Kick-off memo: wooden hydraulic excavator arm, self-assembly kit

Toy and science shops want a kit that shows children how hydraulics work. We will make a tabletop excavator arm in wood, moved by hand with water and syringes. It has four movements: swing, boom, stick and bucket. Plan for 20,000 kits a year. It is a cheap product.

**Use**
- The operator works from one end, indoors, on a bare table. Expect drips.
- A thumb gives 10 N steadily and 15 N at most.
- The bucket scoops and carries 10 g of dry lentils, and the arm stands unclamped while it does so at any reach.
- The teeth touch the table at least 200 mm from the swing axis.

**Least travel, and torque at a steady 10 N**

| Movement | Travel | Torque |
|---|---|---|
| Swing | 60° | 0.05 N m |
| Boom | 35° | 0.10 N m |
| Stick | 50° | 0.04 N m |
| Bucket | 70° | 0.02 N m |

**Limits**
- What stands on the table is at most 250 x 125 mm.
- The dry kit weighs at most 220 g.
- The water circuits stay tight at 1.5 bar.
- Any syringe can be taken out for refilling or replacement without breaking a glued joint.

**Given part**
We already buy a 5 ml three-part syringe with a Luer slip nozzle to ISO 80369-7. Its bore is 12.4 mm, its barrel 13.7 mm outside, its flange 24.5 x 11.8 mm and its thumb disc 14.5 mm. Full scale is 41 mm of stroke.

**Our shop**
We are a laser-cutting shop for wooden kits. There is no money for moulds, and nobody here assembles anything: the customer does it all, with small hand tools and wood glue.

---

**What a thumb has to do**

1. *Pressure.* The 12.4 mm bore has an area of 121 mm², so 10 N gives 0.83 bar and 15 N gives 1.24 bar. Pulling is limited by the atmosphere: 0.1 MPa x 121 mm² = 12 N.

2. *Worst load.* At full reach I estimate boom 26 g at 63 mm, stick 23 g at 156 mm, bucket 11 g at 225 mm and lentils 10 g at 240 mm. Together that is about 0.10 N m at the boom pivot, which is the brief's figure.

**One base, with the controls on it**

3. *Controls in a box at the operator's end.* Loose, hand-held controls would save wood, but the base would lose their weight just when the arm reaches over its side. Four syringes at 26 mm pitch leave 11.5 mm between thumb discs and fit a box 110 mm wide. The base is 110 x 220 mm, with the column 192 mm from the rear edge.

4. *One control to one equal ram.* All eight syringes are the same, so each movement's lever trades its travel against its force.

**Fitting the arm round an 86 mm cylinder**

5. *Cylinder length.* From its rear pivot to its clevis pin, a closed ram takes 62.5 + 12.5 + 11 = 86 mm along its axis. At 5 ml it is 127 mm.

6. *Boom and stick are one strip, used four times.* Its holes lie at 0, 92 and 126 mm. The stick cylinder hangs on the boom's own pivot and the bucket cylinder on the stick's, so moving one joint does not disturb the next. A stick cylinder pinned halfway along the boom would have at most 67 mm to the stick's tail pin, less than its closed length.

7. *Boom lever.* The cylinder starts 54.5 mm below the boom pivot and pushes 92 mm along the boom. The lever is 34 mm fully raised and 53 mm fully lowered, so 10 N gives at least 0.34 N m.

8. *Stick lever.* The 34 mm tail gives 19 to 34 mm of lever, at least 0.19 N m.

9. *Bucket straight on its cylinder.* A four-bar linkage would even out the force, but adds links and pins. A clevis pin 18.5 mm from the bucket pivot gives 86° directly. Its lever falls to 7 mm at full curl, which is still 0.07 N m. A pad between the bucket's ears stops the curl 26° short of dead centre.

**Swinging the column**

10. *Crank, not rack.* A rack with 41 mm of stroke over 60° could drive a toothed sector of 39 mm radius, with a lever of 39 mm. That takes a guided rack too, whose mesh the customer must set. A crank pin 24 mm out needs one screw and sweeps 83°. The price is a lever of only 24 x sin 33° = 13 mm straight ahead.

11. *Stops in wood.* The column's rear tabs run in two curved slots in the base and end the swing there, so no nozzle or tube takes the blow.

12. *Swivelling slew cylinder.* It lies flat in a cage on a boss. The pivot is 6 mm beside the barrel's axis, because directly below it the lock nut would foul the barrel by 0.45 mm.

**One sheet thickness, nested widths**

13. *2.5 mm plywood for every wooden piece.* Cradle, boom and column nest with 0.25 mm of side play, 30 mm over the outside. With a 4 mm lock nut that suits an M3 x 35 screw. In 3 mm sheet the nest would be 33 mm and need 37 mm.

14. *Column strength.* A cross web is half-lapped into the two sides and takes most of the lap, so each side keeps 11.2 mm. At 15 N on the 53 mm lever the moment is 0.79 N m: 790 / (2 x 2.5 x 11.2² / 6) = 7.6 MPa.

15. *Bucket.* Sides, slats and a toothed floor make a bucket 25 mm wide inside. I estimate 23 ml, or 18 g of lentils.

**Glue where it stays, dry where a syringe comes out**

16. Most tabs are 0.08 mm longer than their slots, so they hold while glue sets. The box lid and the cradle sides are pressed on dry. Each clevis has two glued plates and a screwed cover. Cable ties close the slew cage.

**Making**

- Wood: 26 different pieces, 62 in a kit, all laser-cut from one sheet thickness. Moulding would need a tool for each shape. The laser asks for flat outlines, and slots 0.2 mm wider than the sheet to take its scatter.
- Bought: 8 syringes; soft PVC tube, 3 mm bore and 5 mm outside; 10 M3 screws, 11 lock nuts and 3 washers; 6 tapping screws, 4 nylon sleeves and 2 cable ties; a 1 g sachet of silicone grease; and as ballast a zinc-plated steel bar with adhesive tape beneath, 10 x 5 x 51 mm or 20 g.
- Pivots: M3 screws in 3.2 mm holes. Lock nuts keep the running play.
- Tubes: four, hanging free without clips and pushed 5.5 mm onto the nozzles. Each needs slack for its joint's travel.

**Assembly and service**

1. Glue the feet and box walls to the base, stick the ballast on along its right edge, and grease the pistons.
2. Fill each control and its tube, and bleed it nozzle up to its mark: bucket 2.8, stick 4.8, boom 5, slew 5 ml. Fit the controls with the barrel wall and press on the lid.
3. Build the turntable with its crank screw and bolt it down. Fit the boss. Slide the cage wall onto the slew syringe and close its clevis. Push the tube on with the ram home, then draw the ram out, fit the cylinder and draw the ties only snug.
4. Lap the column sides onto the web and glue them into the foot.
5. Close cradles and clevises round the other three syringes. Push each tube on with the ram home, then draw the ram out.
6. Pin on boom, stick and bucket with their cylinders, in that order.
7. To free a syringe later, pull off the lid; or cut the ties, undo the crank screw's top nut and open the clevis; or unpin and open a cradle and its clevis.

**Check against the brief**

| Target | Verdict |
|---|---|
| 250 x 125 mm on the table | Met: 220 x 110 mm. Control plungers stand out behind it. |
| Teeth on the table at 200 mm | Met: with the boom 7° down, 125 + 78 + 29 = about 232 mm |
| Travel | Met: swing 83°, boom 52°, stick 57°, bucket 86° |
| Boom, stick and bucket torque | To be tested. Before friction the levers give 0.34, 0.19 and 0.07 N m at the worst positions, but the seals of two syringes may take most of the 10 N. Friction may take only 7 N on boom and bucket and 8 N on the stick; at the swing's 11 N all three would miss. If greased pistons still take too much, the levers must grow into the spare travel or freer pistons be bought. |
| Swing torque | Missed straight ahead. The lever gives 0.13 N m, but I estimate 11 N just to start against friction. 15 N leaves about 0.05 N m. At 10 N friction may take only 10 - 50 / 13 = 6 N, so the kit includes silicone grease for the pistons, and the force has to be measured. If friction stays above 6 N, the crank must give up some of its 83° for lever, or its pistons change too. |
| 10 g carried unclamped | Missed with the boom fully raised and the stick right out, where the bucket's floor slopes down and lentils spill. Tipping is to be tested: with the ballast I estimate it at 16 + 11 = 27 g at full side reach. |
| 220 g dry | To be weighed: 190 g, 20 g of ballast and 1 g of grease make 211 g, which leaves only 9 g for heavier plywood |
| 1.5 bar | To be tested. On the 4 mm nozzle tip it pushes the tube off with 0.15 x 12.6 = 1.9 N. |
| Syringes removable | Met for the four working syringes; the slew one costs two new ties. To be tested for the controls: with the lid off, a flange must still lift 1.25 mm out of the base, which tilts its barrel in a glued wall's hole with only 0.2 mm of play. If it jams, the wall's holes must be widened. |
| No moulds, customer assembly | Met |
| Drips | To be tested; the plywood is left bare. If it swells or its joints soften, it needs varnish and a water-resistant glue |
| Cheap | Not costed. Laser time for 62 pieces and the bought parts have to be priced at 20,000 kits a year |
| Toy for children | Not shown. The teeth, small parts and age warning have to be checked against toy safety rules, in Europe EN 71-1 |

**Trade-offs, and what must still change**

- Without ballast the arm would tip at 16 g at full side reach, 2 g short of a full scoop, and a child will fill the bucket. The arm reaches out only to the left and ahead, so the base carries ballast on its right, at a cost in weight and money: 20 g on the far edge, 100 mm inside the feet it tips over, balances 20 x 100 / 188 = 11 g more lentils 188 mm outside them.
- With the boom fully raised and the stick right out, the curled bucket's floor still slopes 8° down. Until that is cured, a load has to travel with the stick partly drawn in. A level floor would still shed part of 10 g, so the bucket's sides must hold it about 20° further curled, 12° up toward the teeth. Whether 10 g then stays in, and the teeth's reach, have to be checked.
- The cage ties pull beside the cage wall. Overtightened, they cock the top plate and stiffen the swing. A second spacer between the plates, on the ties' other side, should prevent that and isn't drawn yet.

I haven't yet put the new bucket floor or the cage's second spacer into the model that follows. I won't release it before both are drawn, the swing gives its torque at 10 N and the tests and safety checks in the table are passed.

design.py (build123d, millimetres) builds the pieces and their assembly, and ends with product, the parts list, where each made piece names the folder of its shop programs. Its other words: bodies: what moves as one, the first standing still; joins: how the copies of a body hold; joints: a tree, each at 0 in the pose drawn; flexible: thin and springy; stops: copies that meet at the end of a range; loops: pins that close a linkage; couples: gears, screws, belts and cables; cables: drawn only; order: each copy with the way it comes from, and how far; show: about six seconds of the product at work; in_place: wound, tied or threaded where it sits; carries: the load of its use; yearly: how many are made in a year; spec: the ratings, loads, sizes and flows of such a product; drives: what moves each axis; tools: tool points with their payload. Part 1 of 2:

FILE: design.py
"""Kit: a four-axis arm of laser-cut plywood, worked by eight syringes and four water-filled tubes."""
from math import acos, asin, atan2, cos, degrees, hypot, pi, radians, sin, sqrt

from build123d import *


# Sheet and fits
T = 2.5  # plywood, all wooden pieces
PLAY = 0.2  # of a tab across its slot, for the sheet's thickness scatters
SLOT = T + PLAY
PINCH = 0.08  # a tab is this much longer than its slot, and holds by itself while the glue sets
LEAD_IN = 0.5  # radius at a tab's tip
RUN = 0.25  # side play of one link in the next
PIVOT_HOLE = 3.2  # an M3 screw runs in it
EDGE_R, SMALL_R = 1.5, 1  # corners that hands meet

# Bought fasteners
M3, M3_HEAD_D, M3_HEAD_H, M3_POINT = 3, 5.6, 2.4, 0.4
PIVOT_SCREW_L, EAR_SCREW_L, SLEW_SCREW_L, CAGE_SCREW_L = 35, 20, 16, 10
CRANK_SCREW_L, BUTTON_D, BUTTON_H, BUTTON_KEY = 30, 5.7, 1.65, 2  # its low head clears the base
SLEEVE_D, SLEEVE_EDGE, BOOM_SLEEVE_L, STICK_SLEEVE_L = 6, 0.2, 5, 8  # they keep a clevis in the middle of its pin
NUT_AF, NUT_H = 5.5, 2.4
LOCK_NUT_H, LOCK_CAP_R = 4, (2.6, 2.2)
WASHER_D, WASHER_T = 7, 0.5
TAP_D, TAP_HEAD_D, TAP_HEAD_H, TAP_POINT = 2.2, 4.2, 1.8, 1.8  # the least whose pilot hole the laser cuts
SMALL_SCREW_L = 6.5
PILOT_HOLE, TAP_CLEAR_HOLE = 1.8, 2.4
TIE_W, TIE_T, TIE_HEAD = 2.5, 1, (5, 4.7, 3.6)

# 5 ml syringe, measured from the middle of its flange
BARREL_D, BORE_D, BARREL_L, SHOULDER_L = 13.7, 12.4, 59, 1.5
NOZZLE_L, NOZZLE_D, NOZZLE_BORE, LUER_TAPER = 9, 4, 2, 0.06  # Luer slip cone, ISO 80369-7
FLANGE_T, FLANGE_D, FLANGE_L, FLANGE_W = 1.6, 15.5, 24.5, 11.8
BEAD_D, BEAD_AT, RAMP = 11.8, 3, 0.5  # keeps the piston in
PISTON_L, PISTON_RIB, PISTON_WAIST_D = 7, 1.6, 11.4
PISTON_AT = 51  # its rear face, pushed home
KNOB_D, KNOB_NECK_D, KNOB_L = 7, 4.5, 4  # the plunger's head inside the piston
STEM_W, STEM_NECK_W, STEM_NECK_L, STEM_T = 8.5, 6, 10, 1.2
GUIDE_W, GUIDE_L, GUIDE_RAMP = 11.6, 14, 3  # behind the piston the ribs fill the bore and guide it
ML = 4000 / (pi * BORE_D ** 2)  # the stroke that moves 1 ml
SCALE_ML, TICKS_PER_ML, TICK_W, TICK_DEPTH, TICK_ARC, LONG_TICK_ARC = 5, 5, 0.3, 0.1, 35, 65
THUMB_D, THUMB_T, THUMB_AT = 14.5, 1.6, 12.5
GRIP_PITCH, GRIP_COUNT, GRIP_DEPTH = 1.6, 7, 0.15
NOZZLE_TIP = BARREL_L + SHOULDER_L + NOZZLE_L
FLANGE_SLOT = (FLANGE_T + PLAY, FLANGE_W + PLAY)
BARREL_HOLE = BARREL_D + PLAY
TUBE_D, TUBE_GRIP = 5, 5.5  # how far a tube is pushed onto a nozzle

# Base and control box
BASE_W, BASE_L, FOOT_H = 110, 220, 3
BASE_TOP = FOOT_H + T
EDGE_X = 50.5  # the front feet and the box's end walls
FOOT_Y, FOOT_L, FOOT_TAB, FOOT_TAB_PITCH = 196, 24, 6, 12.5
BALLAST_W, BALLAST_L, BALLAST_H, BALLAST_AT = 10, 51, 5, (49, 150)  # 20 g of steel on the right edge, for the arm reaches out to the left
BOX_D, BOX_H, BOX_TAB = 30, 22, 8
WALL_XS = (-EDGE_X, 0, EDGE_X)
WALL_TAB_Y = 13
WALL_NECK, WALL_FOOT_L = 8, 16  # the hook round the base's edge
BARREL_WALL_Y, BARREL_WALL_TAB_X = 24, 26
CONTROL_PITCH, CONTROL_Y = 26, 4.5
CONTROL_XS = [(k - 1.5) * CONTROL_PITCH for k in range(4)]  # bucket, stick, boom, slew
CONTROL_Z = BASE_TOP + BOX_H / 2
CONTROL_SLOT = (FLANGE_T + PLAY, 11)  # shorter than a flange's ear is wide, so that the ear's corners seat in it

# Turntable and column
SLEW_Y = 192
DISC_D = 44
THRUST_D = 42
CRANK_R, CRANK_ANGLE = 24, 216  # from the way that the arm points
CRANK_LOBE_R = 5
PLINTH_L, PLINTH_W, PLINTH_SCREW_R = 43, 19, 17.5
DISC_TOP = BASE_TOP + 2 * T
COLUMN_Z = DISC_TOP + T
COLUMN_H, COLUMN_FOOT_W, COLUMN_TOP_W = 92, 16, 10
COLUMN_TAB, COLUMN_TAB_PITCH = 3.5, 10  # two to a side, through the foot and both discs
STOP_PLAY = 0.5  # the rear tabs go on into curved slots of the base, whose ends stop the slew
WEB_H, WEB_L, WEB_W = 23.5, 37, 15
WEB_LAP_X = -4  # the web takes most of the lap, and the column's sides keep their strength
LOW_PIN_H, TOP_PIN_H = 33, 87.5

# Boom and stick are the same strip
STRIP_W, STRIP_LONG, STRIP_SHORT, STRIP_CORNER_R = 11, 92, 34, 2.5
STRIP_PITCH = STRIP_LONG + STRIP_SHORT
RING_D = 7.5

# Half widths, from the middle of the arm to each pair's inner faces
CRADLE_IN = 7
BOOM_IN = CRADLE_IN + T + RUN
OUTER_IN = BOOM_IN + T + RUN  # column, stick and bucket sides
EAR_IN = 1.5 * T + RUN + PLAY  # the bucket's ears lie beside its clevis, with room for three plates of the thickest sheet

# Cradle, from its pivot
CRADLE_OFFSET, CRADLE_W, CRADLE_EAR_W = 9.5, 10.5, 8.5
CRADLE_FLANGE_X, CRADLE_HEAD_L, CRADLE_HEAD_W = 62.5, 8, 17
COLLAR_TAB = 5
COLLAR_HOLE = 4.8

# Clevis, from its pin
CLEVIS_SLOT_X, CLEVIS_HEAD_L, CLEVIS_HEAD_W, CLEVIS_HEAD_R = 11, 7, 18.5, 2.5  # the head passes inside the bucket's pivot screw
CLEVIS_W, CLEVIS_NOSE, CLEVIS_SCREW_X = 10, 4.5, 6.8
CHEEK_THROAT, CORE_THROAT = 1.8, 7.2

# Slew cage, from its middle
CAGE_PIVOT = (17, 114)  # on the base; the cage stands a little forward, and its nozzle swings clear of the controls
CAGE_TAIL = 20  # the pivot lies behind the cage, so that the nozzle swings little
CAGE_OFFSET = 6  # and on the column's side of the barrel, which clears its nut and keeps the crank far from dead centre
CAGE_GAP = 16
CAGE_Z = BASE_TOP + 2 * T + CAGE_GAP / 2
CAGE_L, CAGE_W, CAGE_EAR_L, CAGE_EAR_W = 17, 17, 8, 27
CAGE_WALL_X, CAGE_FLANGE_X = -4.5, 5
CAGE_WALL_W, CAGE_TAB = 19, 6
BOSS_R, BOSS_NOSE_X = 7.5, 3.5
TIE_HOLE, TIE_HOLE_Y, TIE_NOTCH_Y = 3, 8, 11.5

# Bucket: its head is square to the line of its two pins, and its floor is tilted against that
EAR_PITCH, EAR_R, EAR_SADDLE_R, EAR_LEG_W, EAR_LEG_Y = 18.5, 4, 6.5, 4, -19
EAR_FRONT_ANGLE, EAR_BACK_ANGLE = 200, -13  # where its straight edges leave the two eyes
HEAD_Y, HEAD_X = -6.5, 14  # outer faces of the top and the back plate
BACK_L, BUCKET_TAB = 14, 4
STOP_L = 11.5  # the pad between the ears
FLOOR_TILT = -22
BELLY_X, BELLY_Y, BELLY_R = 14.5, -28.5, 13.5  # inside
SLAT_W, SLAT_FIRST, SLAT_STEP, SLAT_COUNT = 7, 52, 30, 5
LIP_START, LIP_TAB_X, LIP_TAB_PITCH, LIP_TAB_COUNT = -1, 2, 7.5, 3  # along the floor, from under the belly's centre
LIP_SHOULDER, LIP_ROOT, LIP_TIP, TEETH, TOOTH_FLAT = 23, 27, 30, 7, 0.6
MOUTH_TIP, MOUTH_R = 25, 75

SLEW_POSE, BOOM_POSE, STICK_POSE, BUCKET_POSE = 170, 13.5, -66, 18
# The travel from that pose. The slew ends in the base's slots, from the left side to straight ahead. The boom rises and the stick
# draws in until their control's piston is home; the boom sinks and the bucket opens until their ram's is.
# The stick swings out until its clevis lies on the boom's, and the bucket curls until its clevis lies on the pad.
SLEW_RANGE, BOOM_RANGE, STICK_RANGE, BUCKET_RANGE = [-80, 3], [-36.6, 15.6], [-2.8, 54], [-57.8, 28.7]
# The mark to which each control is filled while its ram is home. None passes the scale, so no piston comes within 6 of its bead;
FILL_ML = {"bucket": 2.8, "stick": 4.8, "boom": 5, "slew": 5}


def polar(radius, angle, centre=(0, 0)):
    return centre[0] + radius * cos(radians(angle)), centre[1] + radius * sin(radians(angle))


CRANK_PIN = polar(CRANK_R, SLEW_POSE + CRANK_ANGLE, (0, SLEW_Y))


# ---------------------------------------------------------------- base and control box

def stop_slot(side):
    """The way that the rear tab of one column side sweeps, about the slew axis; each end is flat to the tab."""
    front, rear = (COLUMN_TAB - COLUMN_TAB_PITCH) / 2, -(COLUMN_TAB + COLUMN_TAB_PITCH) / 2
    radii = hypot(front, OUTER_IN) - STOP_PLAY, hypot(rear, OUTER_IN + T) + STOP_PLAY
    (start_in, start_out), (end_in, end_out) = ([polar(r, SLEW_POSE + turn + side * degrees(acos(x / r))) for r in radii]
                                                for turn, x in zip(SLEW_RANGE, (front, rear)[::side]))
    with BuildSketch() as slot:
        with BuildLine():
            Line(start_in, start_out)
            RadiusArc(start_out, end_out, -radii[1])
            Line(end_out, end_in)
            RadiusArc(end_in, start_in, radii[0])
        make_face()
    return slot.sketch


def make_base_plate():
    stop_slots = [stop_slot(side) for side in (-1, 1)]
    with BuildPart() as base:
        with BuildSketch():
            with Locations((0, BASE_L / 2)):
                RectangleRounded(BASE_W, BASE_L, EDGE_R)
            with Locations((0, FOOT_Y)), GridLocations(2 * EDGE_X, FOOT_TAB_PITCH, 2, 2):
                Rectangle(SLOT, FOOT_TAB - PINCH, mode=Mode.SUBTRACT)
            with Locations(*[(x, 0) for x in WALL_XS]):
                Rectangle(SLOT, 2 * WALL_NECK, mode=Mode.SUBTRACT)
            with Locations((0, BARREL_WALL_Y)), GridLocations(2 * BARREL_WALL_TAB_X, 0, 2, 1):
                Rectangle(BOX_TAB - PINCH, SLOT, mode=Mode.SUBTRACT)
            with Locations(*[(x, CONTROL_Y) for x in CONTROL_XS]):
                Rectangle(*CONTROL_SLOT, rotation=90, mode=Mode.SUBTRACT)
            with Locations((0, SLEW_Y), CAGE_PIVOT):
                Circle(PIVOT_HOLE / 2, mode=Mode.SUBTRACT)
            with Locations((0, SLEW_Y)):
                add(stop_slots, mode=Mode.SUBTRACT)
        extrude(amount=T)
    return base.part


def make_front_foot():
    with BuildPart() as foot:
        with BuildSketch() as outline:
            Rectangle(FOOT_L, FOOT_H, align=(Align.CENTER, Align.MIN))
            fillet(outline.vertices().group_by(Axis.Y)[0], EDGE_R)
            with Locations((0, FOOT_H)), GridLocations(FOOT_TAB_PITCH, 0, 2, 1):
                RectangleRounded(FOOT_TAB, 2 * T, LEAD_IN)
        extrude(amount=T)
    return foot.part


def make_box_wall():
    """End wall or divider. It hooks round the base's rear edge and is the rear foot too."""
    with BuildPart() as wall:
        with BuildSketch() as outline:
            Rectangle(WALL_FOOT_L, FOOT_H - PLAY / 2, align=Align.MIN)
            fillet(outline.vertices().group_by(Axis.Y)[0], SMALL_R)
            with Locations((0, FOOT_H - PLAY / 2)):
                Rectangle(WALL_NECK, SLOT, align=Align.MIN)
            with Locations((0, BASE_TOP)):
                Rectangle(BOX_D, BOX_H, align=Align.MIN)
            with Locations((WALL_TAB_Y, BASE_TOP + BOX_H)):
                RectangleRounded(BOX_TAB, 2 * T, LEAD_IN)
            with Locations((BARREL_WALL_Y, BASE_TOP + BOX_H)):  # half lap
                Rectangle(SLOT, BOX_H + PLAY, mode=Mode.SUBTRACT)
        extrude(amount=T)
    return wall.part


def make_barrel_wall():
    with BuildPart() as wall:
        with BuildSketch():
            Rectangle(BASE_W, BOX_H)
            with GridLocations(2 * BARREL_WALL_TAB_X, 0, 2, 1):
                RectangleRounded(BOX_TAB, BOX_H + 2 * T, LEAD_IN)
            with Locations(*[(x, -BOX_H / 2) for x in WALL_XS]):  # half laps
                Rectangle(SLOT, BOX_H + PLAY, mode=Mode.SUBTRACT)
            with Locations(*[(x, 0) for x in CONTROL_XS]):
                Circle(BARREL_HOLE / 2, mode=Mode.SUBTRACT)
        extrude(amount=T)
    return wall.part


def make_box_lid():
    """Pressed on dry: it comes off to free the control syringes."""
    with BuildPart() as lid:
        with BuildSketch():
            with Locations((0, BOX_D / 2)):
                RectangleRounded(BASE_W, BOX_D, EDGE_R)
            with Locations(*[(x, WALL_TAB_Y) for x in WALL_XS]):
                Rectangle(SLOT, BOX_TAB - PINCH, mode=Mode.SUBTRACT)
            with Locations((0, BARREL_WALL_Y)), GridLocations(2 * BARREL_WALL_TAB_X, 0, 2, 1):
                Rectangle(BOX_TAB - PINCH, SLOT, mode=Mode.SUBTRACT)
            with Locations(*[(x, CONTROL_Y) for x in CONTROL_XS]):
                Rectangle(*CONTROL_SLOT, rotation=90, mode=Mode.SUBTRACT)
        extrude(amount=T)
    return lid.part


# ---------------------------------------------------------------- turntable and column

def make_thrust_disc():
    """Turns with the slew disc and slides on the base."""
    with BuildPart() as disc:
        with BuildSketch():
            Circle(THRUST_D / 2)
            Circle(PIVOT_HOLE / 2, mode=Mode.SUBTRACT)
            with GridLocations(COLUMN_TAB_PITCH, 2 * OUTER_IN + T, 2, 2):
                Rectangle(COLUMN_TAB + PLAY, SLOT, mode=Mode.SUBTRACT)
            with GridLocations(0, 2 * PLINTH_SCREW_R, 1, 2):
                Circle(PILOT_HOLE / 2, mode=Mode.SUBTRACT)
        extrude(amount=T)
    return disc.part


def make_slew_disc():
    """Its rim runs out into a lobe, which carries the crank screw."""
    crank, flank = polar(CRANK_R, CRANK_ANGLE), degrees(acos((DISC_D / 2 - CRANK_LOBE_R) / CRANK_R))
    with BuildPart() as disc:
        with BuildSketch():
            with BuildLine():
                rim = CenterArc((0, 0), DISC_D / 2, CRANK_ANGLE + flank, 360 - 2 * flank)
                lobe = CenterArc(crank, CRANK_LOBE_R, CRANK_ANGLE - flank, 2 * flank)
                Line(rim @ 1, lobe @ 0)
                Line(lobe @ 1, rim @ 0)
            make_face()
            with Locations((0, 0), crank):
                Circle(PIVOT_HOLE / 2, mode=Mode.SUBTRACT)
            with GridLocations(COLUMN_TAB_PITCH, 2 * OUTER_IN + T, 2, 2):
                Rectangle(COLUMN_TAB + PLAY, SLOT, mode=Mode.SUBTRACT)
            with GridLocations(0, 2 * PLINTH_SCREW_R, 1, 2):
                Circle(PILOT_HOLE / 2, mode=Mode.SUBTRACT)
        extrude(amount=T)
    return disc.part


def make_column_foot():
    with BuildPart() as foot:
        with BuildSketch():
            SlotOverall(PLINTH_L, PLINTH_W, rotation=90)
            Circle(PIVOT_HOLE / 2, mode=Mode.SUBTRACT)
            with GridLocations(COLUMN_TAB_PITCH, 2 * OUTER_IN + T, 2, 2):
                Rectangle(COLUMN_TAB - PINCH, SLOT, mode=Mode.SUBTRACT)
            with GridLocations(0, 2 * PLINTH_SCREW_R, 1, 2):
                Circle(TAP_CLEAR_HOLE / 2, mode=Mode.SUBTRACT)
        extrude(amount=T)
    return foot.part


def make_column_side():
    with BuildPart() as side:
        with BuildSketch() as outline:
            Polygon((-COLUMN_FOOT_W / 2, 0), (COLUMN_FOOT_W / 2, 0), (COLUMN_TOP_W / 2, COLUMN_H), (-COLUMN_TOP_W / 2, COLUMN_H), align=None)
            fillet(outline.vertices().group_by(Axis.Y)[-1], EDGE_R)
            for x, sheets in ((COLUMN_TAB_PITCH / 2, 3), (-COLUMN_TAB_PITCH / 2, 4)):  # the rear tab is the slew's stop
                with Locations((x, T)):
                    RectangleRounded(COLUMN_TAB, (sheets + 1) * T - STOP_PLAY, LEAD_IN, align=(Align.CENTER, Align.MAX))
            with Locations((WEB_LAP_X, WEB_H + T / 2)):  # lap, open to the back
                Rectangle(COLUMN_FOOT_W, SLOT, align=(Align.MAX, Align.CENTER), mode=Mode.SUBTRACT)
            with Locations((0, LOW_PIN_H), (0, TOP_PIN_H)):
                Circle(PIVOT_HOLE / 2, mode=Mode.SUBTRACT)
        extrude(amount=T)
    return side.part


def make_column_web():
    with BuildPart() as web:
        with BuildSketch():
            RectangleRounded(WEB_W, WEB_L, SMALL_R)
            with Locations((WEB_LAP_X, 0)), GridLocations(0, 2 * OUTER_IN + T, 1, 2):  # laps, open to the front
                Rectangle(WEB_W, SLOT, align=(Align.MIN, Align.CENTER), mode=Mode.SUBTRACT)
        extrude(amount=T)
    return web.part


# ---------------------------------------------------------------- links and cylinders

def make_link_strip():
    with BuildPart() as strip:
        with BuildSketch() as outline:
            Rectangle(STRIP_PITCH + STRIP_W / 2, STRIP_W, align=(Align.MIN, Align.CENTER))
            fillet(outline.vertices().group_by(Axis.X)[-1], STRIP_CORNER_R)
            Circle(STRIP_W / 2)
            with Locations((0, 0), (STRIP_LONG, 0), (STRIP_PITCH, 0)):
                Circle(PIVOT_HOLE / 2, mode=Mode.SUBTRACT)
        extrude(amount=T)
    return strip.part


def make_spacer_ring():
    with BuildPart() as ring:
        with BuildSketch():
            Circle(RING_D / 2)
            Circle(PIVOT_HOLE / 2, mode=Mode.SUBTRACT)
        extrude(amount=T)
    return ring.part


def make_cradle_side():
    """The barrel's flange passes through the slot in its head, and the pivot through its ear."""
    with BuildPart() as side:
        with BuildSketch():
            with Locations((0, -CRADLE_EAR_W / 2)):
                RectangleRounded(CRADLE_EAR_W, CRADLE_EAR_W / 2 + CRADLE_OFFSET + CRADLE_W / 2, EDGE_R, align=(Align.CENTER, Align.MIN))
            with Locations((0, CRADLE_OFFSET)):
                Rectangle(CRADLE_FLANGE_X, CRADLE_W, align=(Align.MIN, Align.CENTER))
                Rectangle(SLOT, COLLAR_TAB - PINCH, mode=Mode.SUBTRACT)
            with Locations((CRADLE_FLANGE_X, CRADLE_OFFSET)):
                RectangleRounded(CRADLE_HEAD_L, CRADLE_HEAD_W, EDGE_R)
                Rectangle(*FLANGE_SLOT, mode=Mode.SUBTRACT)
            Circle(PIVOT_HOLE / 2, mode=Mode.SUBTRACT)
        extrude(amount=T)
    return side.part


def make_cradle_collar():
    """Pressed dry into both sides, which the links beside them keep on; off its pivot the cradle opens and frees the barrel."""
    with BuildPart() as collar:
        with BuildSketch():
            Rectangle(2 * CRADLE_IN, CRADLE_W)
            RectangleRounded(2 * (CRADLE_IN + T), COLLAR_TAB, LEAD_IN)
            Circle(COLLAR_HOLE / 2, mode=Mode.SUBTRACT)  # centres the nozzle
        extrude(amount=T)
    return collar.part


def clevis_plate(throat, screw_hole):
    """One of the three plates that close round a thumb disc."""
    with BuildPart() as plate:
        with BuildSketch():
            with Locations((CLEVIS_NOSE, 0)):
                RectangleRounded(CLEVIS_SLOT_X + CLEVIS_NOSE, CLEVIS_W, EDGE_R, align=(Align.MAX, Align.CENTER))
            with Locations((-CLEVIS_SLOT_X, 0)):
                RectangleRounded(CLEVIS_HEAD_L, CLEVIS_HEAD_W, CLEVIS_HEAD_R)
                Rectangle(THUMB_T + PLAY, THUMB_D + PLAY, mode=Mode.SUBTRACT)
                Rectangle(CLEVIS_HEAD_L, throat, align=(Align.MAX, Align.CENTER), mode=Mode.SUBTRACT)
            with Locations((-CLEVIS_SCREW_X, 0)):
                Circle(screw_hole / 2, mode=Mode.SUBTRACT)
            Circle(PIVOT_HOLE / 2, mode=Mode.SUBTRACT)
        extrude(amount=T)
    return plate.part


def make_clevis_cheek():
    return clevis_plate(CHEEK_THROAT, PILOT_HOLE)


def make_clevis_core():
    return clevis_plate(CORE_THROAT, PILOT_HOLE)  # its throat passes the stem's upright rib


def make_clevis_cover():
    """The screw draws it onto the glued cheek and core; it comes off to free the plunger."""
    return clevis_plate(CHEEK_THROAT, TAP_CLEAR_HOLE)


# ---------------------------------------------------------------- slew cage

def make_cage_plate():
    """Two of them close on the wall and the barrel's flange, and only the cable ties keep them shut."""
    with BuildPart() as plate:
        with BuildSketch():
            RectangleRounded(CAGE_L, CAGE_W, SMALL_R)
            RectangleRounded(CAGE_EAR_L, CAGE_EAR_W, SMALL_R)
            with GridLocations(0, 2 * TIE_NOTCH_Y + CAGE_EAR_L, 1, 2):
                Rectangle(TIE_HOLE, CAGE_EAR_L, mode=Mode.SUBTRACT)
            with GridLocations(0, 2 * TIE_HOLE_Y, 1, 2):
                Circle(TIE_HOLE / 2, mode=Mode.SUBTRACT)
            with Locations((CAGE_WALL_X, 0)):
                Rectangle(SLOT, CAGE_TAB - PINCH, mode=Mode.SUBTRACT)
            with Locations((CAGE_FLANGE_X, 0)):
                Rectangle(*FLANGE_SLOT, mode=Mode.SUBTRACT)
            Circle(PILOT_HOLE / 2, mode=Mode.SUBTRACT)
        extrude(amount=T)
    return plate.part


def make_cage_wall():
    with BuildPart() as wall:
        with BuildSketch():
            Rectangle(CAGE_WALL_W, CAGE_GAP)
            with Locations((0, CAGE_GAP / 2 + T)):  # the lower tab goes on into the boss
                RectangleRounded(CAGE_TAB, CAGE_GAP + 3 * T - STOP_PLAY, LEAD_IN, align=(Align.CENTER, Align.MAX))
            Circle(BARREL_HOLE / 2, mode=Mode.SUBTRACT)
        extrude(amount=T)
    return wall.part


def make_cage_boss():
    """Lifts the flange's lower ear clear of the base, and reaches back under the barrel to the pivot screw."""
    pivot, half = (-CAGE_TAIL, CAGE_OFFSET), TIE_HOLE_Y - TIE_T
    with BuildPart() as boss:
        with BuildSketch() as outline:
            with BuildLine():
                heel = CenterArc(pivot, BOSS_R, 60, 180)
                Polyline(heel @ 1, (-CAGE_L / 2, -half), (BOSS_NOSE_X, -half), (BOSS_NOSE_X, half), (CAGE_WALL_X, half), heel @ 0)
            make_face()
            fillet(outline.vertices().group_by(Axis.X)[-1], SMALL_R)
            with Locations((CAGE_WALL_X, 0)):
                Rectangle(SLOT, CAGE_TAB - PINCH, mode=Mode.SUBTRACT)
            with Locations(pivot):
                Circle(PIVOT_HOLE / 2, mode=Mode.SUBTRACT)
        extrude(amount=T)
    return boss.part


# ---------------------------------------------------------------- bucket
# Each plate's seat: x along the plate, y outward from its inner face.
BELLY = Rot(0, 0, FLOOR_TILT) * Pos(BELLY_X, BELLY_Y)
BACK_SEATS = [Pos(HEAD_X - T - BACK_L / 2, HEAD_Y - T), Pos(HEAD_X - T, HEAD_Y - BACK_L / 2) * Rot(0, 0, -90)]
SLAT_SEATS = [BELLY * Rot(0, 0, SLAT_FIRST - k * SLAT_STEP - 90) * Pos(0, BELLY_R) for k in range(SLAT_COUNT)]
LIP_SEAT = BELLY * Rot(0, 0, 180) * Pos(0, BELLY_R)
BACK_TAB_XS = ((BUCKET_TAB - BACK_L) / 2, (BACK_L - BUCKET_TAB) / 2)
LIP_TAB_XS = [LIP_TAB_X + k * LIP_TAB_PITCH for k in range(LIP_TAB_COUNT)]
ON_SEAT = (Align.CENTER, Align.MIN)


def on(seat, x, y):
    return tuple((seat * Pos(x, y)).position)[:2]


def make_bucket_side():
    top, back = BACK_SEATS
    mouth_top, mouth_tip = on(top, -BACK_L / 2, 0), on(LIP_SEAT, MOUTH_TIP, 0)
    belly_start, belly_end = on(SLAT_SEATS[0], -SLAT_W / 2, 0), on(LIP_SEAT, 0, T)
    with BuildPart() as side:
        with BuildSketch():
            with BuildLine():
                Polyline(mouth_top, on(top, -BACK_L / 2, T), (HEAD_X, HEAD_Y), on(back, BACK_L / 2, T), belly_start, on(SLAT_SEATS[0], 0, T))
                RadiusArc(on(SLAT_SEATS[0], 0, T), belly_end, BELLY_R + T)
                Polyline(belly_end, on(LIP_SEAT, MOUTH_TIP, T), mouth_tip)
                RadiusArc(mouth_tip, mouth_top, -MOUTH_R)
            make_face()
            with Locations(*SLAT_SEATS):
                Rectangle(BUCKET_TAB - PINCH, 2 * T, align=ON_SEAT, mode=Mode.SUBTRACT)
            with Locations(*BACK_SEATS):  # one finger stands between each plate's two tabs
                Rectangle(BACK_L, T, align=ON_SEAT, mode=Mode.SUBTRACT)
                Rectangle(BACK_L - 2 * BUCKET_TAB + PINCH, T, align=ON_SEAT)
            with Locations(*[LIP_SEAT * Pos(x, 0) for x in (*LIP_TAB_XS, LIP_SHOULDER + BUCKET_TAB / 2)]):
                Rectangle(BUCKET_TAB - PINCH, 2 * T, align=ON_SEAT, mode=Mode.SUBTRACT)
        extrude(amount=T)
    return side.part


def make_bucket_back():
    """The top plate and the back plate."""
    with BuildPart() as back:
        with BuildSketch():
            Rectangle(BACK_L, 2 * OUTER_IN)
            with Locations(*[(x, 0) for x in BACK_TAB_XS]):
                RectangleRounded(BUCKET_TAB, 2 * (OUTER_IN + T), LEAD_IN)
            with GridLocations(0, 2 * EAR_IN + T, 1, 2):
                Rectangle(BUCKET_TAB - PINCH, SLOT, mode=Mode.SUBTRACT)
        extrude(amount=T)
    return back.part


def make_bucket_slat():
    with BuildPart() as slat:
        with BuildSketch():
            Rectangle(SLAT_W, 2 * OUTER_IN)
            RectangleRounded(BUCKET_TAB, 2 * (OUTER_IN + T), LEAD_IN)
        extrude(amount=T)
    return slat.part


def make_bucket_lip():
    """The floor, with its teeth."""
    width = 2 * (OUTER_IN + T)
    pitch = width / TEETH
    with BuildPart() as lip:
        with BuildSketch():
            with Locations((LIP_START, 0)):
                Rectangle(LIP_ROOT - LIP_START, 2 * OUTER_IN, align=(Align.MIN, Align.CENTER))
            with Locations(*[(x, 0) for x in LIP_TAB_XS]):
                RectangleRounded(BUCKET_TAB, width, LEAD_IN)
            with Locations((LIP_SHOULDER, 0)):
                Rectangle(LIP_ROOT - LIP_SHOULDER, width, align=(Align.MIN, Align.CENTER))
            with GridLocations(0, pitch, 1, TEETH):
                Polygon((LIP_ROOT, -pitch / 2), (LIP_TIP, -TOOTH_FLAT / 2), (LIP_TIP, TOOTH_FLAT / 2), (LIP_ROOT, pitch / 2), align=None)
        extrude(amount=T)
    return lip.part


def make_bucket_ear():
    """Carries the bucket's pivot and the clevis pin, and is tabbed into the top and the back plate."""
    saddle_y = sqrt((EAR_R + EAR_SADDLE_R) ** 2 - (EAR_PITCH / 2) ** 2)
    rise = degrees(atan2(saddle_y, EAR_PITCH / 2))
    front = HEAD_X - T - BACK_L
    with BuildPart() as ear:
        with BuildSketch():
            with Locations((0, 0), (EAR_PITCH, 0)):
                Circle(EAR_R)
            Polygon(polar(EAR_R, EAR_FRONT_ANGLE), (front, HEAD_Y), (HEAD_X, HEAD_Y), (HEAD_X, EAR_LEG_Y), (HEAD_X + EAR_LEG_W, EAR_LEG_Y),
                    polar(EAR_R, EAR_BACK_ANGLE, (EAR_PITCH, 0)), polar(EAR_R, 180 - rise, (EAR_PITCH, 0)), polar(EAR_R, rise), align=None)
            with Locations((EAR_PITCH / 2, saddle_y)):
                Circle(EAR_SADDLE_R, mode=Mode.SUBTRACT)
            with Locations(*BACK_SEATS):
                RectangleRounded(BUCKET_TAB, 2 * T, LEAD_IN, align=ON_SEAT)
            with Locations((0, 0), (EAR_PITCH, 0)):
                Circle(PIVOT_HOLE / 2, mode=Mode.SUBTRACT)
        extrude(amount=T)
    return ear.part


def make_bucket_stop():
    """Lies on the top plate between the ears, flush with its front edge; the clevis's head meets it at full curl."""
    with BuildPart() as stop:
        with BuildSketch():
            RectangleRounded(STOP_L, 2 * EAR_IN - PLAY, LEAD_IN)
        extrude(amount=T)
    return stop.part


# ---------------------------------------------------------------- bought parts

def make_syringe_barrel():
    """Along x, with the nozzle toward -x and the flange's ears along z."""
    shoulder, floor = BARREL_L + SHOULDER_L, PISTON_AT + PISTON_L
    with BuildPart() as barrel:
        with BuildSketch(Plane.YZ):
            Circle(FLANGE_D / 2)
            RectangleRounded(FLANGE_W, FLANGE_L, FLANGE_W / 4)
            Circle(BORE_D / 2, mode=Mode.SUBTRACT)
        extrude(amount=FLANGE_T / 2, both=True)
        with BuildSketch():
            Polygon((0, BORE_D / 2), (0, BARREL_D / 2), (-BARREL_L, BARREL_D / 2), (-shoulder, (NOZZLE_D + LUER_TAPER * NOZZLE_L) / 2),
                    (-NOZZLE_TIP, NOZZLE_D / 2), (-NOZZLE_TIP, NOZZLE_BORE / 2), (-floor - SHOULDER_L, NOZZLE_BORE / 2), (-floor, BORE_D / 2),
                    (-BEAD_AT - RAMP, BORE_D / 2), (-BEAD_AT, BEAD_D / 2), (-BEAD_AT + RAMP, BORE_D / 2), align=None)
        revolve(axis=Axis.X)
        for count, pitch, arc in ((SCALE_ML * TICKS_PER_ML, ML / TICKS_PER_ML, TICK_ARC), (SCALE_ML, ML, LONG_TICK_ARC)):  # the scale that it is filled by
            with BuildSketch():
                with Locations(*[(k * pitch - floor, BARREL_D / 2) for k in range(count + 1)]):
                    Rectangle(TICK_W, 2 * TICK_DEPTH)
            revolve(axis=Axis.X, revolution_arc=arc, mode=Mode.SUBTRACT)
    return barrel.part


def knob_outline():
    """Half section of the plunger's head, from the axis round to the root of its neck."""
    neck, end = -PISTON_AT - KNOB_L / 2, -PISTON_AT - KNOB_L
    return [(end, 0), (end, KNOB_D / 2), (neck, KNOB_D / 2), (neck, KNOB_NECK_D / 2), (-PISTON_AT, KNOB_NECK_D / 2)]


def make_syringe_piston():
    rear, front = -PISTON_AT, -PISTON_AT - PISTON_L
    with BuildPart() as piston:
        with BuildSketch():
            Polygon(*knob_outline(), (rear, BORE_D / 2), (rear - PISTON_RIB, BORE_D / 2), (rear - PISTON_RIB - RAMP, PISTON_WAIST_D / 2),
                    (front + PISTON_RIB + RAMP, PISTON_WAIST_D / 2), (front + PISTON_RIB, BORE_D / 2), (front, BORE_D / 2),
                    (front - SHOULDER_L, NOZZLE_BORE / 2), (front - SHOULDER_L, 0), align=None)
        revolve(axis=Axis.X)
    return piston.part


def make_syringe_plunger():
    neck = THUMB_AT - THUMB_T / 2
    rib = [(-PISTON_AT, GUIDE_W), (GUIDE_L - PISTON_AT, GUIDE_W), (GUIDE_L + GUIDE_RAMP - PISTON_AT, STEM_W), (neck - STEM_NECK_L, STEM_W), (neck, STEM_NECK_W)]
    with BuildPart() as plunger:
        with BuildSketch():
            Polygon(*knob_outline(), (-PISTON_AT, PISTON_WAIST_D / 2), (-PISTON_AT + STEM_T, PISTON_WAIST_D / 2), (-PISTON_AT + STEM_T, 0), align=None)
        revolve(axis=Axis.X)
        for plane in (Plane.XY, Plane.XZ):  # the stem is a cross of ribs
            with BuildSketch(plane):
                Polygon(*[(x, -w / 2) for x, w in rib], *[(x, w / 2) for x, w in reversed(rib)], align=None)
            extrude(amount=STEM_T / 2, both=True)
        with BuildSketch(Plane.YZ.offset(neck)):
            Circle(THUMB_D / 2)
        extrude(amount=THUMB_T)
        with BuildSketch(Plane.YZ.offset(neck + THUMB_T)):  # grooves for the thumb
            with GridLocations(0, GRIP_PITCH, 1, GRIP_COUNT):
                Rectangle(THUMB_D, GRIP_PITCH / 3)
            Circle(THUMB_D / 2 - 1, mode=Mode.INTERSECT)
        extrude(amount=-GRIP_DEPTH, mode=Mode.SUBTRACT)
    return plunger.part


def pan_screw(d, length, head_d, head_h, point):
    """Cross-recessed pan head screw; the shank points to -z."""
    with BuildPart() as screw:
        with BuildSketch(Plane.XZ):
            with BuildLine():
                Polyline((0.3 * head_d, head_h), (0, head_h), (0, -length), (max(d / 2 - point / 2, 0.2), -length), (d / 2, point - length),
                         (d / 2, 0), (head_d / 2, 0), (head_d / 2, 0.45 * head_h))
                TangentArc((head_d / 2, 0.45 * head_h), (0.3 * head_d, head_h), tangent=(0, 1))
            make_face()
        revolve(axis=Axis.Z)
        with BuildSketch(Plane.XY.offset(head_h)):
            Rectangle(0.55 * head_d, 0.13 * head_d)
            Rectangle(0.13 * head_d, 0.55 * head_d)
        extrude(amount=-0.6 * head_h, mode=Mode.SUBTRACT)
    return screw.part


def make_pivot_screw():
    return pan_screw(M3, PIVOT_SCREW_L, M3_HEAD_D, M3_HEAD_H, M3_POINT)


def make_ear_screw():
    return pan_screw(M3, EAR_SCREW_L, M3_HEAD_D, M3_HEAD_H, M3_POINT)


def make_slew_screw():
    return pan_screw(M3, SLEW_SCREW_L, M3_HEAD_D, M3_HEAD_H, M3_POINT)


def make_small_screw():
    return pan_screw(TAP_D, SMALL_SCREW_L, TAP_HEAD_D, TAP_HEAD_H, TAP_POINT)


def make_cage_screw():
    return pan_screw(M3, CAGE_SCREW_L, M3_HEAD_D, M3_HEAD_H, M3_POINT)


def make_crank_screw():
    with BuildPart() as screw:
        with BuildSketch(Plane.XZ):
            with BuildLine():
                Polyline((0.2 * BUTTON_D, BUTTON_H), (0, BUTTON_H), (0, -CRANK_SCREW_L), ((M3 - M3_POINT) / 2, -CRANK_SCREW_L),
                         (M3 / 2, M3_POINT - CRANK_SCREW_L), (M3 / 2, 0), (BUTTON_D / 2, 0), (BUTTON_D / 2, 0.15 * BUTTON_H))
                RadiusArc((BUTTON_D / 2, 0.15 * BUTTON_H), (0.2 * BUTTON_D, BUTTON_H), -M3)
            make_face()
        revolve(axis=Axis.Z)
        with BuildSketch(Plane.XY.offset(BUTTON_H)):
            RegularPolygon(BUTTON_KEY / 2, 6, major_radius=False)
        extrude(amount=-0.6 * BUTTON_H, mode=Mode.SUBTRACT)
    return screw.part


def sleeve(length):
    with BuildPart() as spacer:
        with BuildSketch():
            Circle(SLEEVE_D / 2)
            Circle(PIVOT_HOLE / 2, mode=Mode.SUBTRACT)
        extrude(amount=length)
        chamfer(spacer.edges().filter_by(GeomType.CIRCLE), SLEEVE_EDGE)
    return spacer.part


def make_boom_sleeve():
    return sleeve(BOOM_SLEEVE_L)


def make_stick_sleeve():
    return sleeve(STICK_SLEEVE_L)


def make_lock_nut():
    with BuildPart() as nut:
        with BuildSketch():
            RegularPolygon(NUT_AF / 2, 6, major_radius=False)
        extrude(amount=NUT_H)
        with Locations((0, 0, NUT_H)):
            Cone(*LOCK_CAP_R, LOCK_NUT_H - NUT_H, align=(Align.CENTER, Align.CENTER, Align.MIN))
        Hole(M3 / 2)
    return nut.part


def make_washer():
    with BuildPart() as washer:
        with BuildSketch():
            Circle(WASHER_D / 2)
            Circle(PIVOT_HOLE / 2, mode=Mode.SUBTRACT)
        extrude(amount=WASHER_T)
    return washer.part


def make_ballast():
    with BuildPart() as ballast:
        with BuildSketch():
            RectangleRounded(BALLAST_W, BALLAST_L, SMALL_R)
        extrude(amount=BALLAST_H)
    return ballast.part


def make_cable_tie():
    """Drawn tight through the holes and round the notches of both cage plates, its tail cut off."""
    span, high = TIE_NOTCH_Y - TIE_HOLE_Y - TIE_T / 2, CAGE_GAP + 2 * T
    with BuildPart() as tie:
        with BuildSketch(Plane.YZ):
            RectangleRounded(span + 2 * TIE_T, high + 2 * TIE_T, TIE_T)
            Rectangle(span, high, mode=Mode.SUBTRACT)
        extrude(amount=TIE_W / 2, both=True)
        with BuildSketch(Plane.XY.offset(high / 2)):
            RectangleRounded(TIE_HEAD[1], TIE_HEAD[0], 1)
        extrude(amount=TIE_HEAD[2])
    return tie.part


# ---------------------------------------------------------------- where the links stand
# In the arm's plane x points outward, y up, and z across, away from the screws' heads.
TURNTABLE = Pos(0, SLEW_Y, 0) * Rot(0, 0, SLEW_POSE)
ARM = TURNTABLE * Rot(90, 0, 0)
LOW_PIN, BOOM_PIN = (0, COLUMN_Z + LOW_PIN_H), (0, COLUMN_Z + TOP_PIN_H)
LIFT_PIN = polar(STRIP_LONG, BOOM_POSE, BOOM_PIN)
STICK_PIN = polar(STRIP_PITCH, BOOM_POSE, BOOM_PIN)
CROWD_PIN = polar(-STRIP_SHORT, STICK_POSE, STICK_PIN)
BUCKET_PIN = polar(STRIP_LONG, STICK_POSE, STICK_PIN)
EAR_PIN = polar(EAR_PITCH, BUCKET_POSE, BUCKET_PIN)

BOOM = ARM * Pos(*BOOM_PIN) * Rot(0, 0, BOOM_POSE)
STICK = ARM * Pos(*BUCKET_PIN) * Rot(0, 0, STICK_POSE + 180)
BUCKET = ARM * Pos(*BUCKET_PIN) * Rot(0, 0, BUCKET_POSE)
OVER = Rot(180, 0, 0)
ACROSS = Rot(0, 90, 0) * Rot(0, 0, 90) * Pos(0, 0, -T / 2)  # a plate square to x, centred, its own x along y


def cylinder(pivot, pin, offset):
    """Places of a cylinder's holder and clevis in their plane, between two pins; its axis passes the pivot at offset."""
    dx, dy = pin[0] - pivot[0], pin[1] - pivot[1]
    holder = Pos(*pivot) * Rot(0, 0, degrees(atan2(dy, dx) - asin(offset / hypot(dx, dy))))
    return holder, holder * Pos(sqrt(dx * dx + dy * dy - offset * offset), offset)


# Cylinders and syringes are listed as boom, stick, bucket, slew; the controls follow from left to right.
ARM_CYLINDERS = [cylinder(pivot, pin, CRADLE_OFFSET) for pivot, pin in ((LOW_PIN, LIFT_PIN), (BOOM_PIN, CROWD_PIN), (STICK_PIN, EAR_PIN))]
CRADLES = [ARM * holder for holder, _ in ARM_CYLINDERS]
CAGE_HINGE, SLEW_CLEVIS = (Pos(0, 0, CAGE_Z) * place for place in cylinder(CAGE_PIVOT, CRANK_PIN, -CAGE_OFFSET))
CAGE = CAGE_HINGE * Pos(CAGE_TAIL, -CAGE_OFFSET)
AXES = {"boom": (1, 7), "stick": (2, 6), "bucket": (3, 5), "slew": (4, 8)}  # the working and the control syringe of each
CLEVISES = [*(ARM * clevis for _, clevis in ARM_CYLINDERS), SLEW_CLEVIS]
CONTROLS = [Pos(x, CONTROL_Y, CONTROL_Z) * Rot(0, 0, -90) for x in CONTROL_XS]
BARRELS = [*(cradle * Pos(CRADLE_FLANGE_X, CRADLE_OFFSET) for cradle in CRADLES), CAGE * Pos(CAGE_FLANGE_X, 0), *CONTROLS]
RAMS = [clevis * Pos(-CLEVIS_SLOT_X - THUMB_AT, 0) for clevis in CLEVISES]
RAM_OUT = {axis: (RAMS[n - 1].position - BARRELS[n - 1].position).length for axis, (n, _) in AXES.items()}
PLUNGERS = [*RAMS, *(place * Pos(fill * ML - RAM_OUT[axis], 0) for place, (axis, fill) in zip(CONTROLS, FILL_ML.items()))]
# The six long pivots, each with the half width that its screw spans.
# A lock nut over moving links is turned up only so far that they still swing, and its nylon keeps that setting.
PIVOTS = [(LOW_PIN, OUTER_IN + T), (BOOM_PIN, OUTER_IN + T), (LIFT_PIN, BOOM_IN + T), (STICK_PIN, OUTER_IN + T), (CROWD_PIN, OUTER_IN + T), (BUCKET_PIN, OUTER_IN + T)]
TIE_Y = (TIE_NOTCH_Y + TIE_HOLE_Y + TIE_T / 2) / 2


def pair(place, inner, thick=T):
    """Two pieces, one to each side, with their inner faces at inner."""
    return [place * Pos(0, 0, -inner - thick), place * Pos(0, 0, inner)]

if __name__ == "__main__":
    front_foot, box_wall, column_side, link_strip = make_front_foot(), make_box_wall(), make_column_side(), make_link_strip()
    cradle_side, cradle_collar = make_cradle_side(), make_cradle_collar()
    clevis_cheek, clevis_core, clevis_cover = make_clevis_cheek(), make_clevis_core(), make_clevis_cover()
    cage_plate, spacer_ring, cable_tie = make_cage_plate(), make_spacer_ring(), make_cable_tie()
    bucket_side, bucket_back, bucket_slat, bucket_ear = make_bucket_side(), make_bucket_back(), make_bucket_slat(), make_bucket_ear()
    barrel, plunger, piston = make_syringe_barrel(), make_syringe_plunger(), make_syringe_piston()
    pivot_screw, small_screw, lock_nut = make_pivot_screw(), make_small_screw(), make_lock_nut()
    boom_sleeve, stick_sleeve, washer = make_boom_sleeve(), make_stick_sleeve(), make_washer()
    assembly = Compound(children=[
        Pos(0, 0, FOOT_H) * make_base_plate(),  # Base plate-1
        *[Pos(x, FOOT_Y, 0) * ACROSS * front_foot for x in (-EDGE_X, EDGE_X)],  # Front foot
        *[Pos(x, 0, 0) * ACROSS * box_wall for x in WALL_XS],  # Box wall
        Pos(0, BARREL_WALL_Y + T / 2, CONTROL_Z) * Rot(90, 0, 0) * make_barrel_wall(),  # Barrel wall-1
        Pos(0, 0, BASE_TOP + BOX_H) * make_box_lid(),  # Box lid-1
        TURNTABLE * Pos(0, 0, BASE_TOP) * make_thrust_disc(),  # Thrust disc-1
        TURNTABLE * Pos(0, 0, BASE_TOP + T) * make_slew_disc(),  # Slew disc-1
        TURNTABLE * Pos(0, 0, DISC_TOP) * make_column_foot(),  # Column foot-1
        *[place * column_side for place in pair(ARM * Pos(0, COLUMN_Z), OUTER_IN)],  # Column side
        TURNTABLE * Pos(0, 0, COLUMN_Z + WEB_H) * make_column_web(),  # Column web-1
        *[place * link_strip for place in pair(BOOM, BOOM_IN) + pair(STICK, OUTER_IN)],  # Link strip
        *[place * cradle_side for cradle in CRADLES for place in pair(cradle, CRADLE_IN)],  # Cradle side
        *[cradle * Pos(0, CRADLE_OFFSET) * Rot(0, 90, 0) * Pos(0, 0, -T / 2) * cradle_collar for cradle in CRADLES],  # Cradle collar
        *[clevis * Pos(0, 0, -1.5 * T) * clevis_cheek for clevis in CLEVISES],  # Clevis cheek
        *[clevis * Pos(0, 0, -T / 2) * clevis_core for clevis in CLEVISES],  # Clevis core
        *[clevis * Pos(0, 0, T / 2) * clevis_cover for clevis in CLEVISES],  # Clevis cover
        *[place * cage_plate for place in pair(CAGE, CAGE_GAP / 2)],  # Cage plate
        CAGE * Pos(CAGE_WALL_X, 0) * ACROSS * make_cage_wall(),  # Cage wall-1
        CAGE * Pos(0, 0, BASE_TOP - CAGE_Z) * make_cage_boss(),  # Cage boss-1
        *[place * spacer_ring for place in pair(ARM * Pos(*LOW_PIN), OUTER_IN - T) + pair(BUCKET, EAR_IN + T) + pair(BUCKET, EAR_IN + 2 * T)],  # Spacer ring
        *[place * bucket_side for place in pair(BUCKET, OUTER_IN)],  # Bucket side
        *[BUCKET * seat * Rot(-90, 0, 0) * bucket_back for seat in BACK_SEATS],  # Bucket back
        *[BUCKET * seat * Rot(-90, 0, 0) * bucket_slat for seat in SLAT_SEATS],  # Bucket slat
        BUCKET * LIP_SEAT * Rot(-90, 0, 0) * make_bucket_lip(),  # Bucket lip-1
        *[place * bucket_ear for place in pair(BUCKET, EAR_IN)],  # Bucket ear
        BUCKET * BACK_SEATS[0] * Pos((STOP_L - BACK_L) / 2, T) * Rot(-90, 0, 0) * make_bucket_stop(),  # Bucket stop-1
        *[place * barrel for place in BARRELS],  # Syringe barrel
        *[place * plunger for place in PLUNGERS],  # Syringe plunger
        *[place * piston for place in PLUNGERS],  # Syringe piston
        *[ARM * Pos(*pin, -half) * OVER * pivot_screw for pin, half in PIVOTS],  # Pivot screw
        Pos(*CRANK_PIN, BASE_TOP + T) * OVER * make_crank_screw(),  # Crank screw-1
        ARM * Pos(*EAR_PIN, EAR_IN + T) * make_ear_screw(),  # Ear screw-1
        Pos(0, SLEW_Y, FOOT_H) * OVER * make_slew_screw(),  # Slew screw-1
        *[ARM * Pos(*pin, half) * lock_nut for pin, half in PIVOTS],  # Lock nut
        Pos(*CRANK_PIN, DISC_TOP) * lock_nut,  # Lock nut-7
        Pos(*CRANK_PIN, CAGE_Z + 1.5 * T + RUN) * lock_nut,  # Lock nut-8
        ARM * Pos(*EAR_PIN, -EAR_IN - T) * OVER * lock_nut,  # Lock nut-9
        Pos(0, SLEW_Y, COLUMN_Z + PLAY + WASHER_T) * lock_nut,  # Lock nut-10
        Pos(*CAGE_PIVOT, BASE_TOP + T + PLAY / 2) * lock_nut,  # Lock nut-11
        *[place * boom_sleeve for place in pair(ARM * Pos(*LIFT_PIN), BOOM_IN - BOOM_SLEEVE_L, BOOM_SLEEVE_L)],  # Boom sleeve
        *[place * stick_sleeve for place in pair(ARM * Pos(*CROWD_PIN), OUTER_IN - STICK_SLEEVE_L, STICK_SLEEVE_L)],  # Stick sleeve
        Pos(0, SLEW_Y, COLUMN_Z + PLAY) * washer,  # Washer-1
        *[place * washer for place in pair(BUCKET, EAR_IN + 3 * T, WASHER_T)],  # Washer
        *[clevis * Pos(-CLEVIS_SCREW_X, 0, 1.5 * T) * small_screw for clevis in CLEVISES],  # Small screw
        *[TURNTABLE * Pos(0, y, COLUMN_Z) * small_screw for y in (-PLINTH_SCREW_R, PLINTH_SCREW_R)],  # Small screw
        Pos(*CAGE_PIVOT, FOOT_H) * OVER * make_cage_screw(),  # Cage screw-1
        *[CAGE * Pos(0, y) * cable_tie for y in (-TIE_Y, TIE_Y)],  # Cable tie
        Pos(*BALLAST_AT, BASE_TOP) * make_ballast(),  # Ballast-1
    ])


# ---------------------------------------------------------------- the product

def point(place, x=0, y=0, z=0):
    return list((place * Pos(x, y, z)).position)


def way(place, x=0, y=0, z=0):
    return list((place * Pos(x, y, z)).position - place.position)


def copies(name, *numbers):
    return [f"{name}-{n}" for n in numbers]


def put(names, source, travel=30):
    return {"put": [names] if isinstance(names, str) else names, "from": source, "travel": travel}


def syringe(n):
    return [f"Syringe {part}-{n}" for part in ("barrel", "plunger", "piston")]


def clevis_copies(n):
    return [*syringe(n)[1:], *(f"Clevis {plate}-{n}" for plate in ("cheek", "core", "cover")), f"Small screw-{n}"]


def clevis_steps(n):
    clevis = CLEVISES[n - 1]
    return [put(f"Clevis core-{n}", way(clevis, z=-1), 15), put(f"Clevis cheek-{n}", way(clevis, z=-1), 15),
            put(f"Clevis cover-{n}", way(clevis, z=1), 15), put(f"Small screw-{n}", way(clevis, z=1), 15)]


def cylinder_group(n, name):
    return {"group": name, "steps": [{"put": syringe(n)}, put(f"Cradle collar-{n}", way(CRADLES[n - 1], x=-1), 15), put(f"Cradle side-{2 * n - 1}", NEAR, 15),
                                     put(f"Cradle side-{2 * n}", FAR, 15), *clevis_steps(n)]}


def pivot_copies(*numbers):
    return [name for piece in ("Pivot screw", "Lock nut") for name in copies(piece, *numbers)]


def pivot_steps(n):
    return [put(f"Pivot screw-{n}", NEAR, 40), put(f"Lock nut-{n}", FAR, 15)]


def hinge(name, on_body, moves, place, span):
    return {"name": name, "type": "hinge", "on": on_body, "moves": moves, "at": point(place), "axis": way(place, z=1), "range": span}


def plunger_slide(name, on_body, n):
    """From the piston pushed home to the bead in the barrel's mouth."""
    out = (PLUNGERS[n - 1].position - BARRELS[n - 1].position).length
    return {"name": name, "type": "slide", "on": on_body, "moves": name, "at": point(BARRELS[n - 1]), "axis": way(BARRELS[n - 1], x=1),
            "range": [round(-out, 2), round(PISTON_AT - BEAD_AT - RAMP - out, 2)]}


def tube(axis):
    """From a control's nozzle, by its route, onto the working syringe's nozzle."""
    last, first = (BARRELS[n - 1] for n in AXES[axis])
    ends = [point(first, -NOZZLE_TIP), *(p for _, p in ROUTES[axis]), point(last, -NOZZLE_TIP)]
    middle = [[body, list(p), list((Vector(b) - Vector(a)).normalized())] for (body, p), a, b in zip(ROUTES[axis], ends, ends[2:])]
    start = [["base", point(first, x - NOZZLE_TIP), way(first, x=-1)] for x in (TUBE_GRIP, 0)]
    end = [[f"{axis} cradle", point(last, x - NOZZLE_TIP), way(last, x=1)] for x in (0, TUBE_GRIP)]
    return {"d": TUBE_D, "finish": "clear", "through": start + middle + end}


def water(axis):
    """The thread of water inside that tube, from one piston's face to the other's."""
    last, first = (PLUNGERS[n - 1] for n in AXES[axis])
    face = -PISTON_AT - PISTON_L - SHOULDER_L
    return {"d": NOZZLE_BORE - PLAY, "finish": "clear",
            "through": [[f"{axis} control", point(first, face), way(first, x=-1)], *tube(axis)["through"], [f"{axis} ram", point(last, face), way(last, x=1)]]}


UP, DOWN, NEAR, FAR = [0, 0, 1], [0, 0, -1], way(ARM, z=-1), way(ARM, z=1)
ROUTES = {  # the tubes hang free, with no clips; each point moves with one link
    "boom": [("base", (5, 90, 15)), ("base", (-30, 104, 12)), ("base", (-32, 136, 11)), ("base", (9, 152, 23))],
    "stick": [("base", (-15, 113, 22)), ("base", (0, 154, 31)), ("column", (26, 181, 84))],
    "bucket": [("base", (-26, 152, 33)), ("base", (-26, 181, 134)), ("boom", (-61, 178, 170)), ("boom", (-101, 194, 180))],
    "slew": [("base", (51, 92, 19)), ("base", (71, 88, 18)), ("base", (74, 66, 17)), ("base", (54, 41, 26)), ("base", (31, 43, 27))],
}
WOODEN = ["Base plate", "Front foot", "Box wall", "Barrel wall", "Box lid", "Thrust disc", "Slew disc", "Column foot", "Column side", "Column web",
          "Link strip", "Spacer ring", "Cradle side", "Cradle collar", "Clevis cheek", "Clevis core", "Cage plate", "Cage wall", "Cage boss",
          "Bucket side", "Bucket back", "Bucket slat", "Bucket lip", "Bucket ear", "Clevis cover", "Bucket stop"]
SYRINGE = "syringe 5 ml, Luer slip, bore 12.4, as a water cylinder"
BUCKET_PLATES = [*copies("Bucket back", 1, 2), *copies("Bucket slat", *range(1, SLAT_COUNT + 1)), "Bucket lip-1"]
BUCKET_SPACERS = [*copies("Spacer ring", 3, 4, 5, 6), *copies("Washer", 2, 3)]

product = {
    "name": "Kit: toy robot arm of plywood and syringes",
    "yearly": 20000,
    "pieces": {
        **{name: {"folder": name.lower().replace(" ", "_"), "material": "plywood", "finish": "plywood"} for name in WOODEN},
        "Syringe barrel": {"bought": SYRINGE, "material": "PP", "finish": "clear", "grams": 2.1},
        "Syringe plunger": {"bought": SYRINGE, "material": "PP", "finish": "white plastic", "grams": 1.6},
        "Syringe piston": {"bought": SYRINGE, "material": "rubber", "finish": "black rubber", "grams": 0.8},
        "Pivot screw": {"bought": f"ISO7045 M3x{PIVOT_SCREW_L}"},
        "Ear screw": {"bought": f"ISO7045 M3x{EAR_SCREW_L}"},
        "Slew screw": {"bought": f"ISO7045 M3x{SLEW_SCREW_L}"},
        "Cage screw": {"bought": f"ISO7045 M3x{CAGE_SCREW_L}"},
        "Crank screw": {"bought": f"ISO7380 M3x{CRANK_SCREW_L}", "finish": "zinc steel"},
        "Lock nut": {"bought": "ISO10511 M3"},
        "Boom sleeve": {"bought": f"round spacer M3 x {BOOM_SLEEVE_L}, bore 3.2, outside 6, nylon", "material": "pa6", "finish": "natural white nylon", "grams": 0.116},
        "Stick sleeve": {"bought": f"round spacer M3 x {STICK_SLEEVE_L}, bore 3.2, outside 6, nylon", "material": "pa6", "finish": "natural white nylon", "grams": 0.185},
        "Washer": {"bought": "ISO7089 M3"},
        "Small screw": {"bought": f"TAPPING {TAP_D}x{SMALL_SCREW_L}"},
        "Cable tie": {"bought": "cable tie 2.5 x 100, nylon, 80 N", "material": "pa66", "finish": "natural white nylon", "grams": 0.3, "flexible": True},
        "Ballast": {"bought": f"flat steel bar {BALLAST_W} x {BALLAST_H} x {BALLAST_L}, zinc plated, edges broken, adhesive tape beneath", "material": "steel", "finish": "zinc steel", "grams": 20},
    },
    "bodies": {
        "base": ["Base plate-1"],
        "column": ["Thrust disc-1", "Slew disc-1", "Column foot-1", *copies("Column side", 1, 2), "Column web-1", *copies("Spacer ring", 1, 2),
                   *pivot_copies(1, 2), "Crank screw-1", *copies("Lock nut", 7, 8), *copies("Small screw", 5, 6)],
        "boom": [*copies("Link strip", 1, 2), *pivot_copies(3), *copies("Boom sleeve", 1, 2)],
        "stick": [*copies("Link strip", 3, 4), *pivot_copies(4, 5, 6), *copies("Stick sleeve", 1, 2)],
        "bucket": [*copies("Bucket side", 1, 2), *BUCKET_PLATES, *copies("Bucket ear", 1, 2), "Bucket stop-1", *BUCKET_SPACERS, "Ear screw-1", "Lock nut-9"],
        **{f"{axis} cradle": [f"Syringe barrel-{n}", *copies("Cradle side", 2 * n - 1, 2 * n), f"Cradle collar-{n}"] for axis, (n, _) in AXES.items() if axis != "slew"},
        "slew cradle": ["Syringe barrel-4", *copies("Cage plate", 1, 2), "Cage wall-1", "Cage boss-1", *copies("Cable tie", 1, 2)],
        **{f"{axis} ram": clevis_copies(n) for axis, (n, _) in AXES.items()},
        **{f"{axis} control": syringe(n)[1:] for axis, (_, n) in AXES.items()},
    },
    "joins": [
        *[[name, "Base plate-1", "glue"] for name in (*copies("Front foot", 1, 2), *copies("Box wall", 1, 2, 3), "Barrel wall-1")],
        *[[name, "Box lid-1", "press"] for name in (*copies("Box wall", 1, 2, 3), "Barrel wall-1")],
        ["Ballast-1", "Base plate-1", "glue"],  # by its own adhesive tape, for wood glue does not hold steel
        ["Thrust disc-1", "Slew disc-1", "glue"],
        *[[side, name, "glue"] for side in copies("Column side", 1, 2) for name in ("Slew disc-1", "Column foot-1", "Column web-1")],
        *[[f"Cradle side-{n}", f"Cradle collar-{(n + 1) // 2}", "press"] for n in range(1, 7)],
        *[[f"Clevis cheek-{n}", f"Clevis core-{n}", "glue"] for n, _ in AXES.values()],
        ["Cage boss-1", "Cage plate-1", "glue"],
        *[[tie, plate, "tie"] for tie in copies("Cable tie", 1, 2) for plate in copies("Cage plate", 1, 2)],  # drawn tight and locked by its pawl
        *[[side, plate, "glue"] for side in copies("Bucket side", 1, 2) for plate in BUCKET_PLATES],
        *[[ear, plate, "glue"] for ear in copies("Bucket ear", 1, 2) for plate in copies("Bucket back", 1, 2)],
        ["Bucket stop-1", "Bucket back-1", "glue"],
    ],
    "joints": [
        hinge("slew", "base", "column", TURNTABLE * Pos(0, 0, BASE_TOP), SLEW_RANGE),
        hinge("boom", "column", "boom", BOOM, BOOM_RANGE),
        hinge("stick", "boom", "stick", ARM * Pos(*STICK_PIN), STICK_RANGE),
        hinge("bucket", "stick", "bucket", BUCKET, BUCKET_RANGE),
        # The cradles swing, and the plungers slide, only as their axes take them.
        hinge("slew cradle", "base", "slew cradle", CAGE_HINGE, [-1.7, 7.8]),
        hinge("boom cradle", "column", "boom cradle", CRADLES[0], [-29.8, 11.1]),
        hinge("stick cradle", "column", "stick cradle", CRADLES[1], [-45, 15.7]),
        hinge("bucket cradle", "stick", "bucket cradle", CRADLES[2], [-6.2, 0.3]),
        *[plunger_slide(f"{axis} ram", f"{axis} cradle", n) for axis, (n, _) in AXES.items()],
        *[plunger_slide(f"{axis} control", "base", n) for axis, (_, n) in AXES.items()],
    ],
    "stops": [
        *[{"joint": "slew", "at": end, "between": ["Column side-1", "Base plate-1"]} for end in SLEW_RANGE],
        {"joint": "bucket", "at": BUCKET_RANGE[0], "between": ["Clevis core-3", "Bucket stop-1"]},
        *[{"joint": axis, "at": end, "between": [f"Syringe piston-{n}", f"Syringe barrel-{n}"]}
          for axis, end, n in (("boom", BOOM_RANGE[0], 1), ("boom", BOOM_RANGE[1], 7), ("stick", STICK_RANGE[0], 6), ("bucket", BUCKET_RANGE[1], 3))],
    ],
    "loops": [{"between": [f"{axis} ram", "column" if axis == "slew" else axis], "at": point(CLEVISES[n - 1]), "axis": way(CLEVISES[n - 1], z=1)} for axis, (n, _) in AXES.items()],
    "couples": [{"follows": f"{axis} control", "drive": f"{axis} ram", "ratio": -1, "cable": True} for axis in AXES],
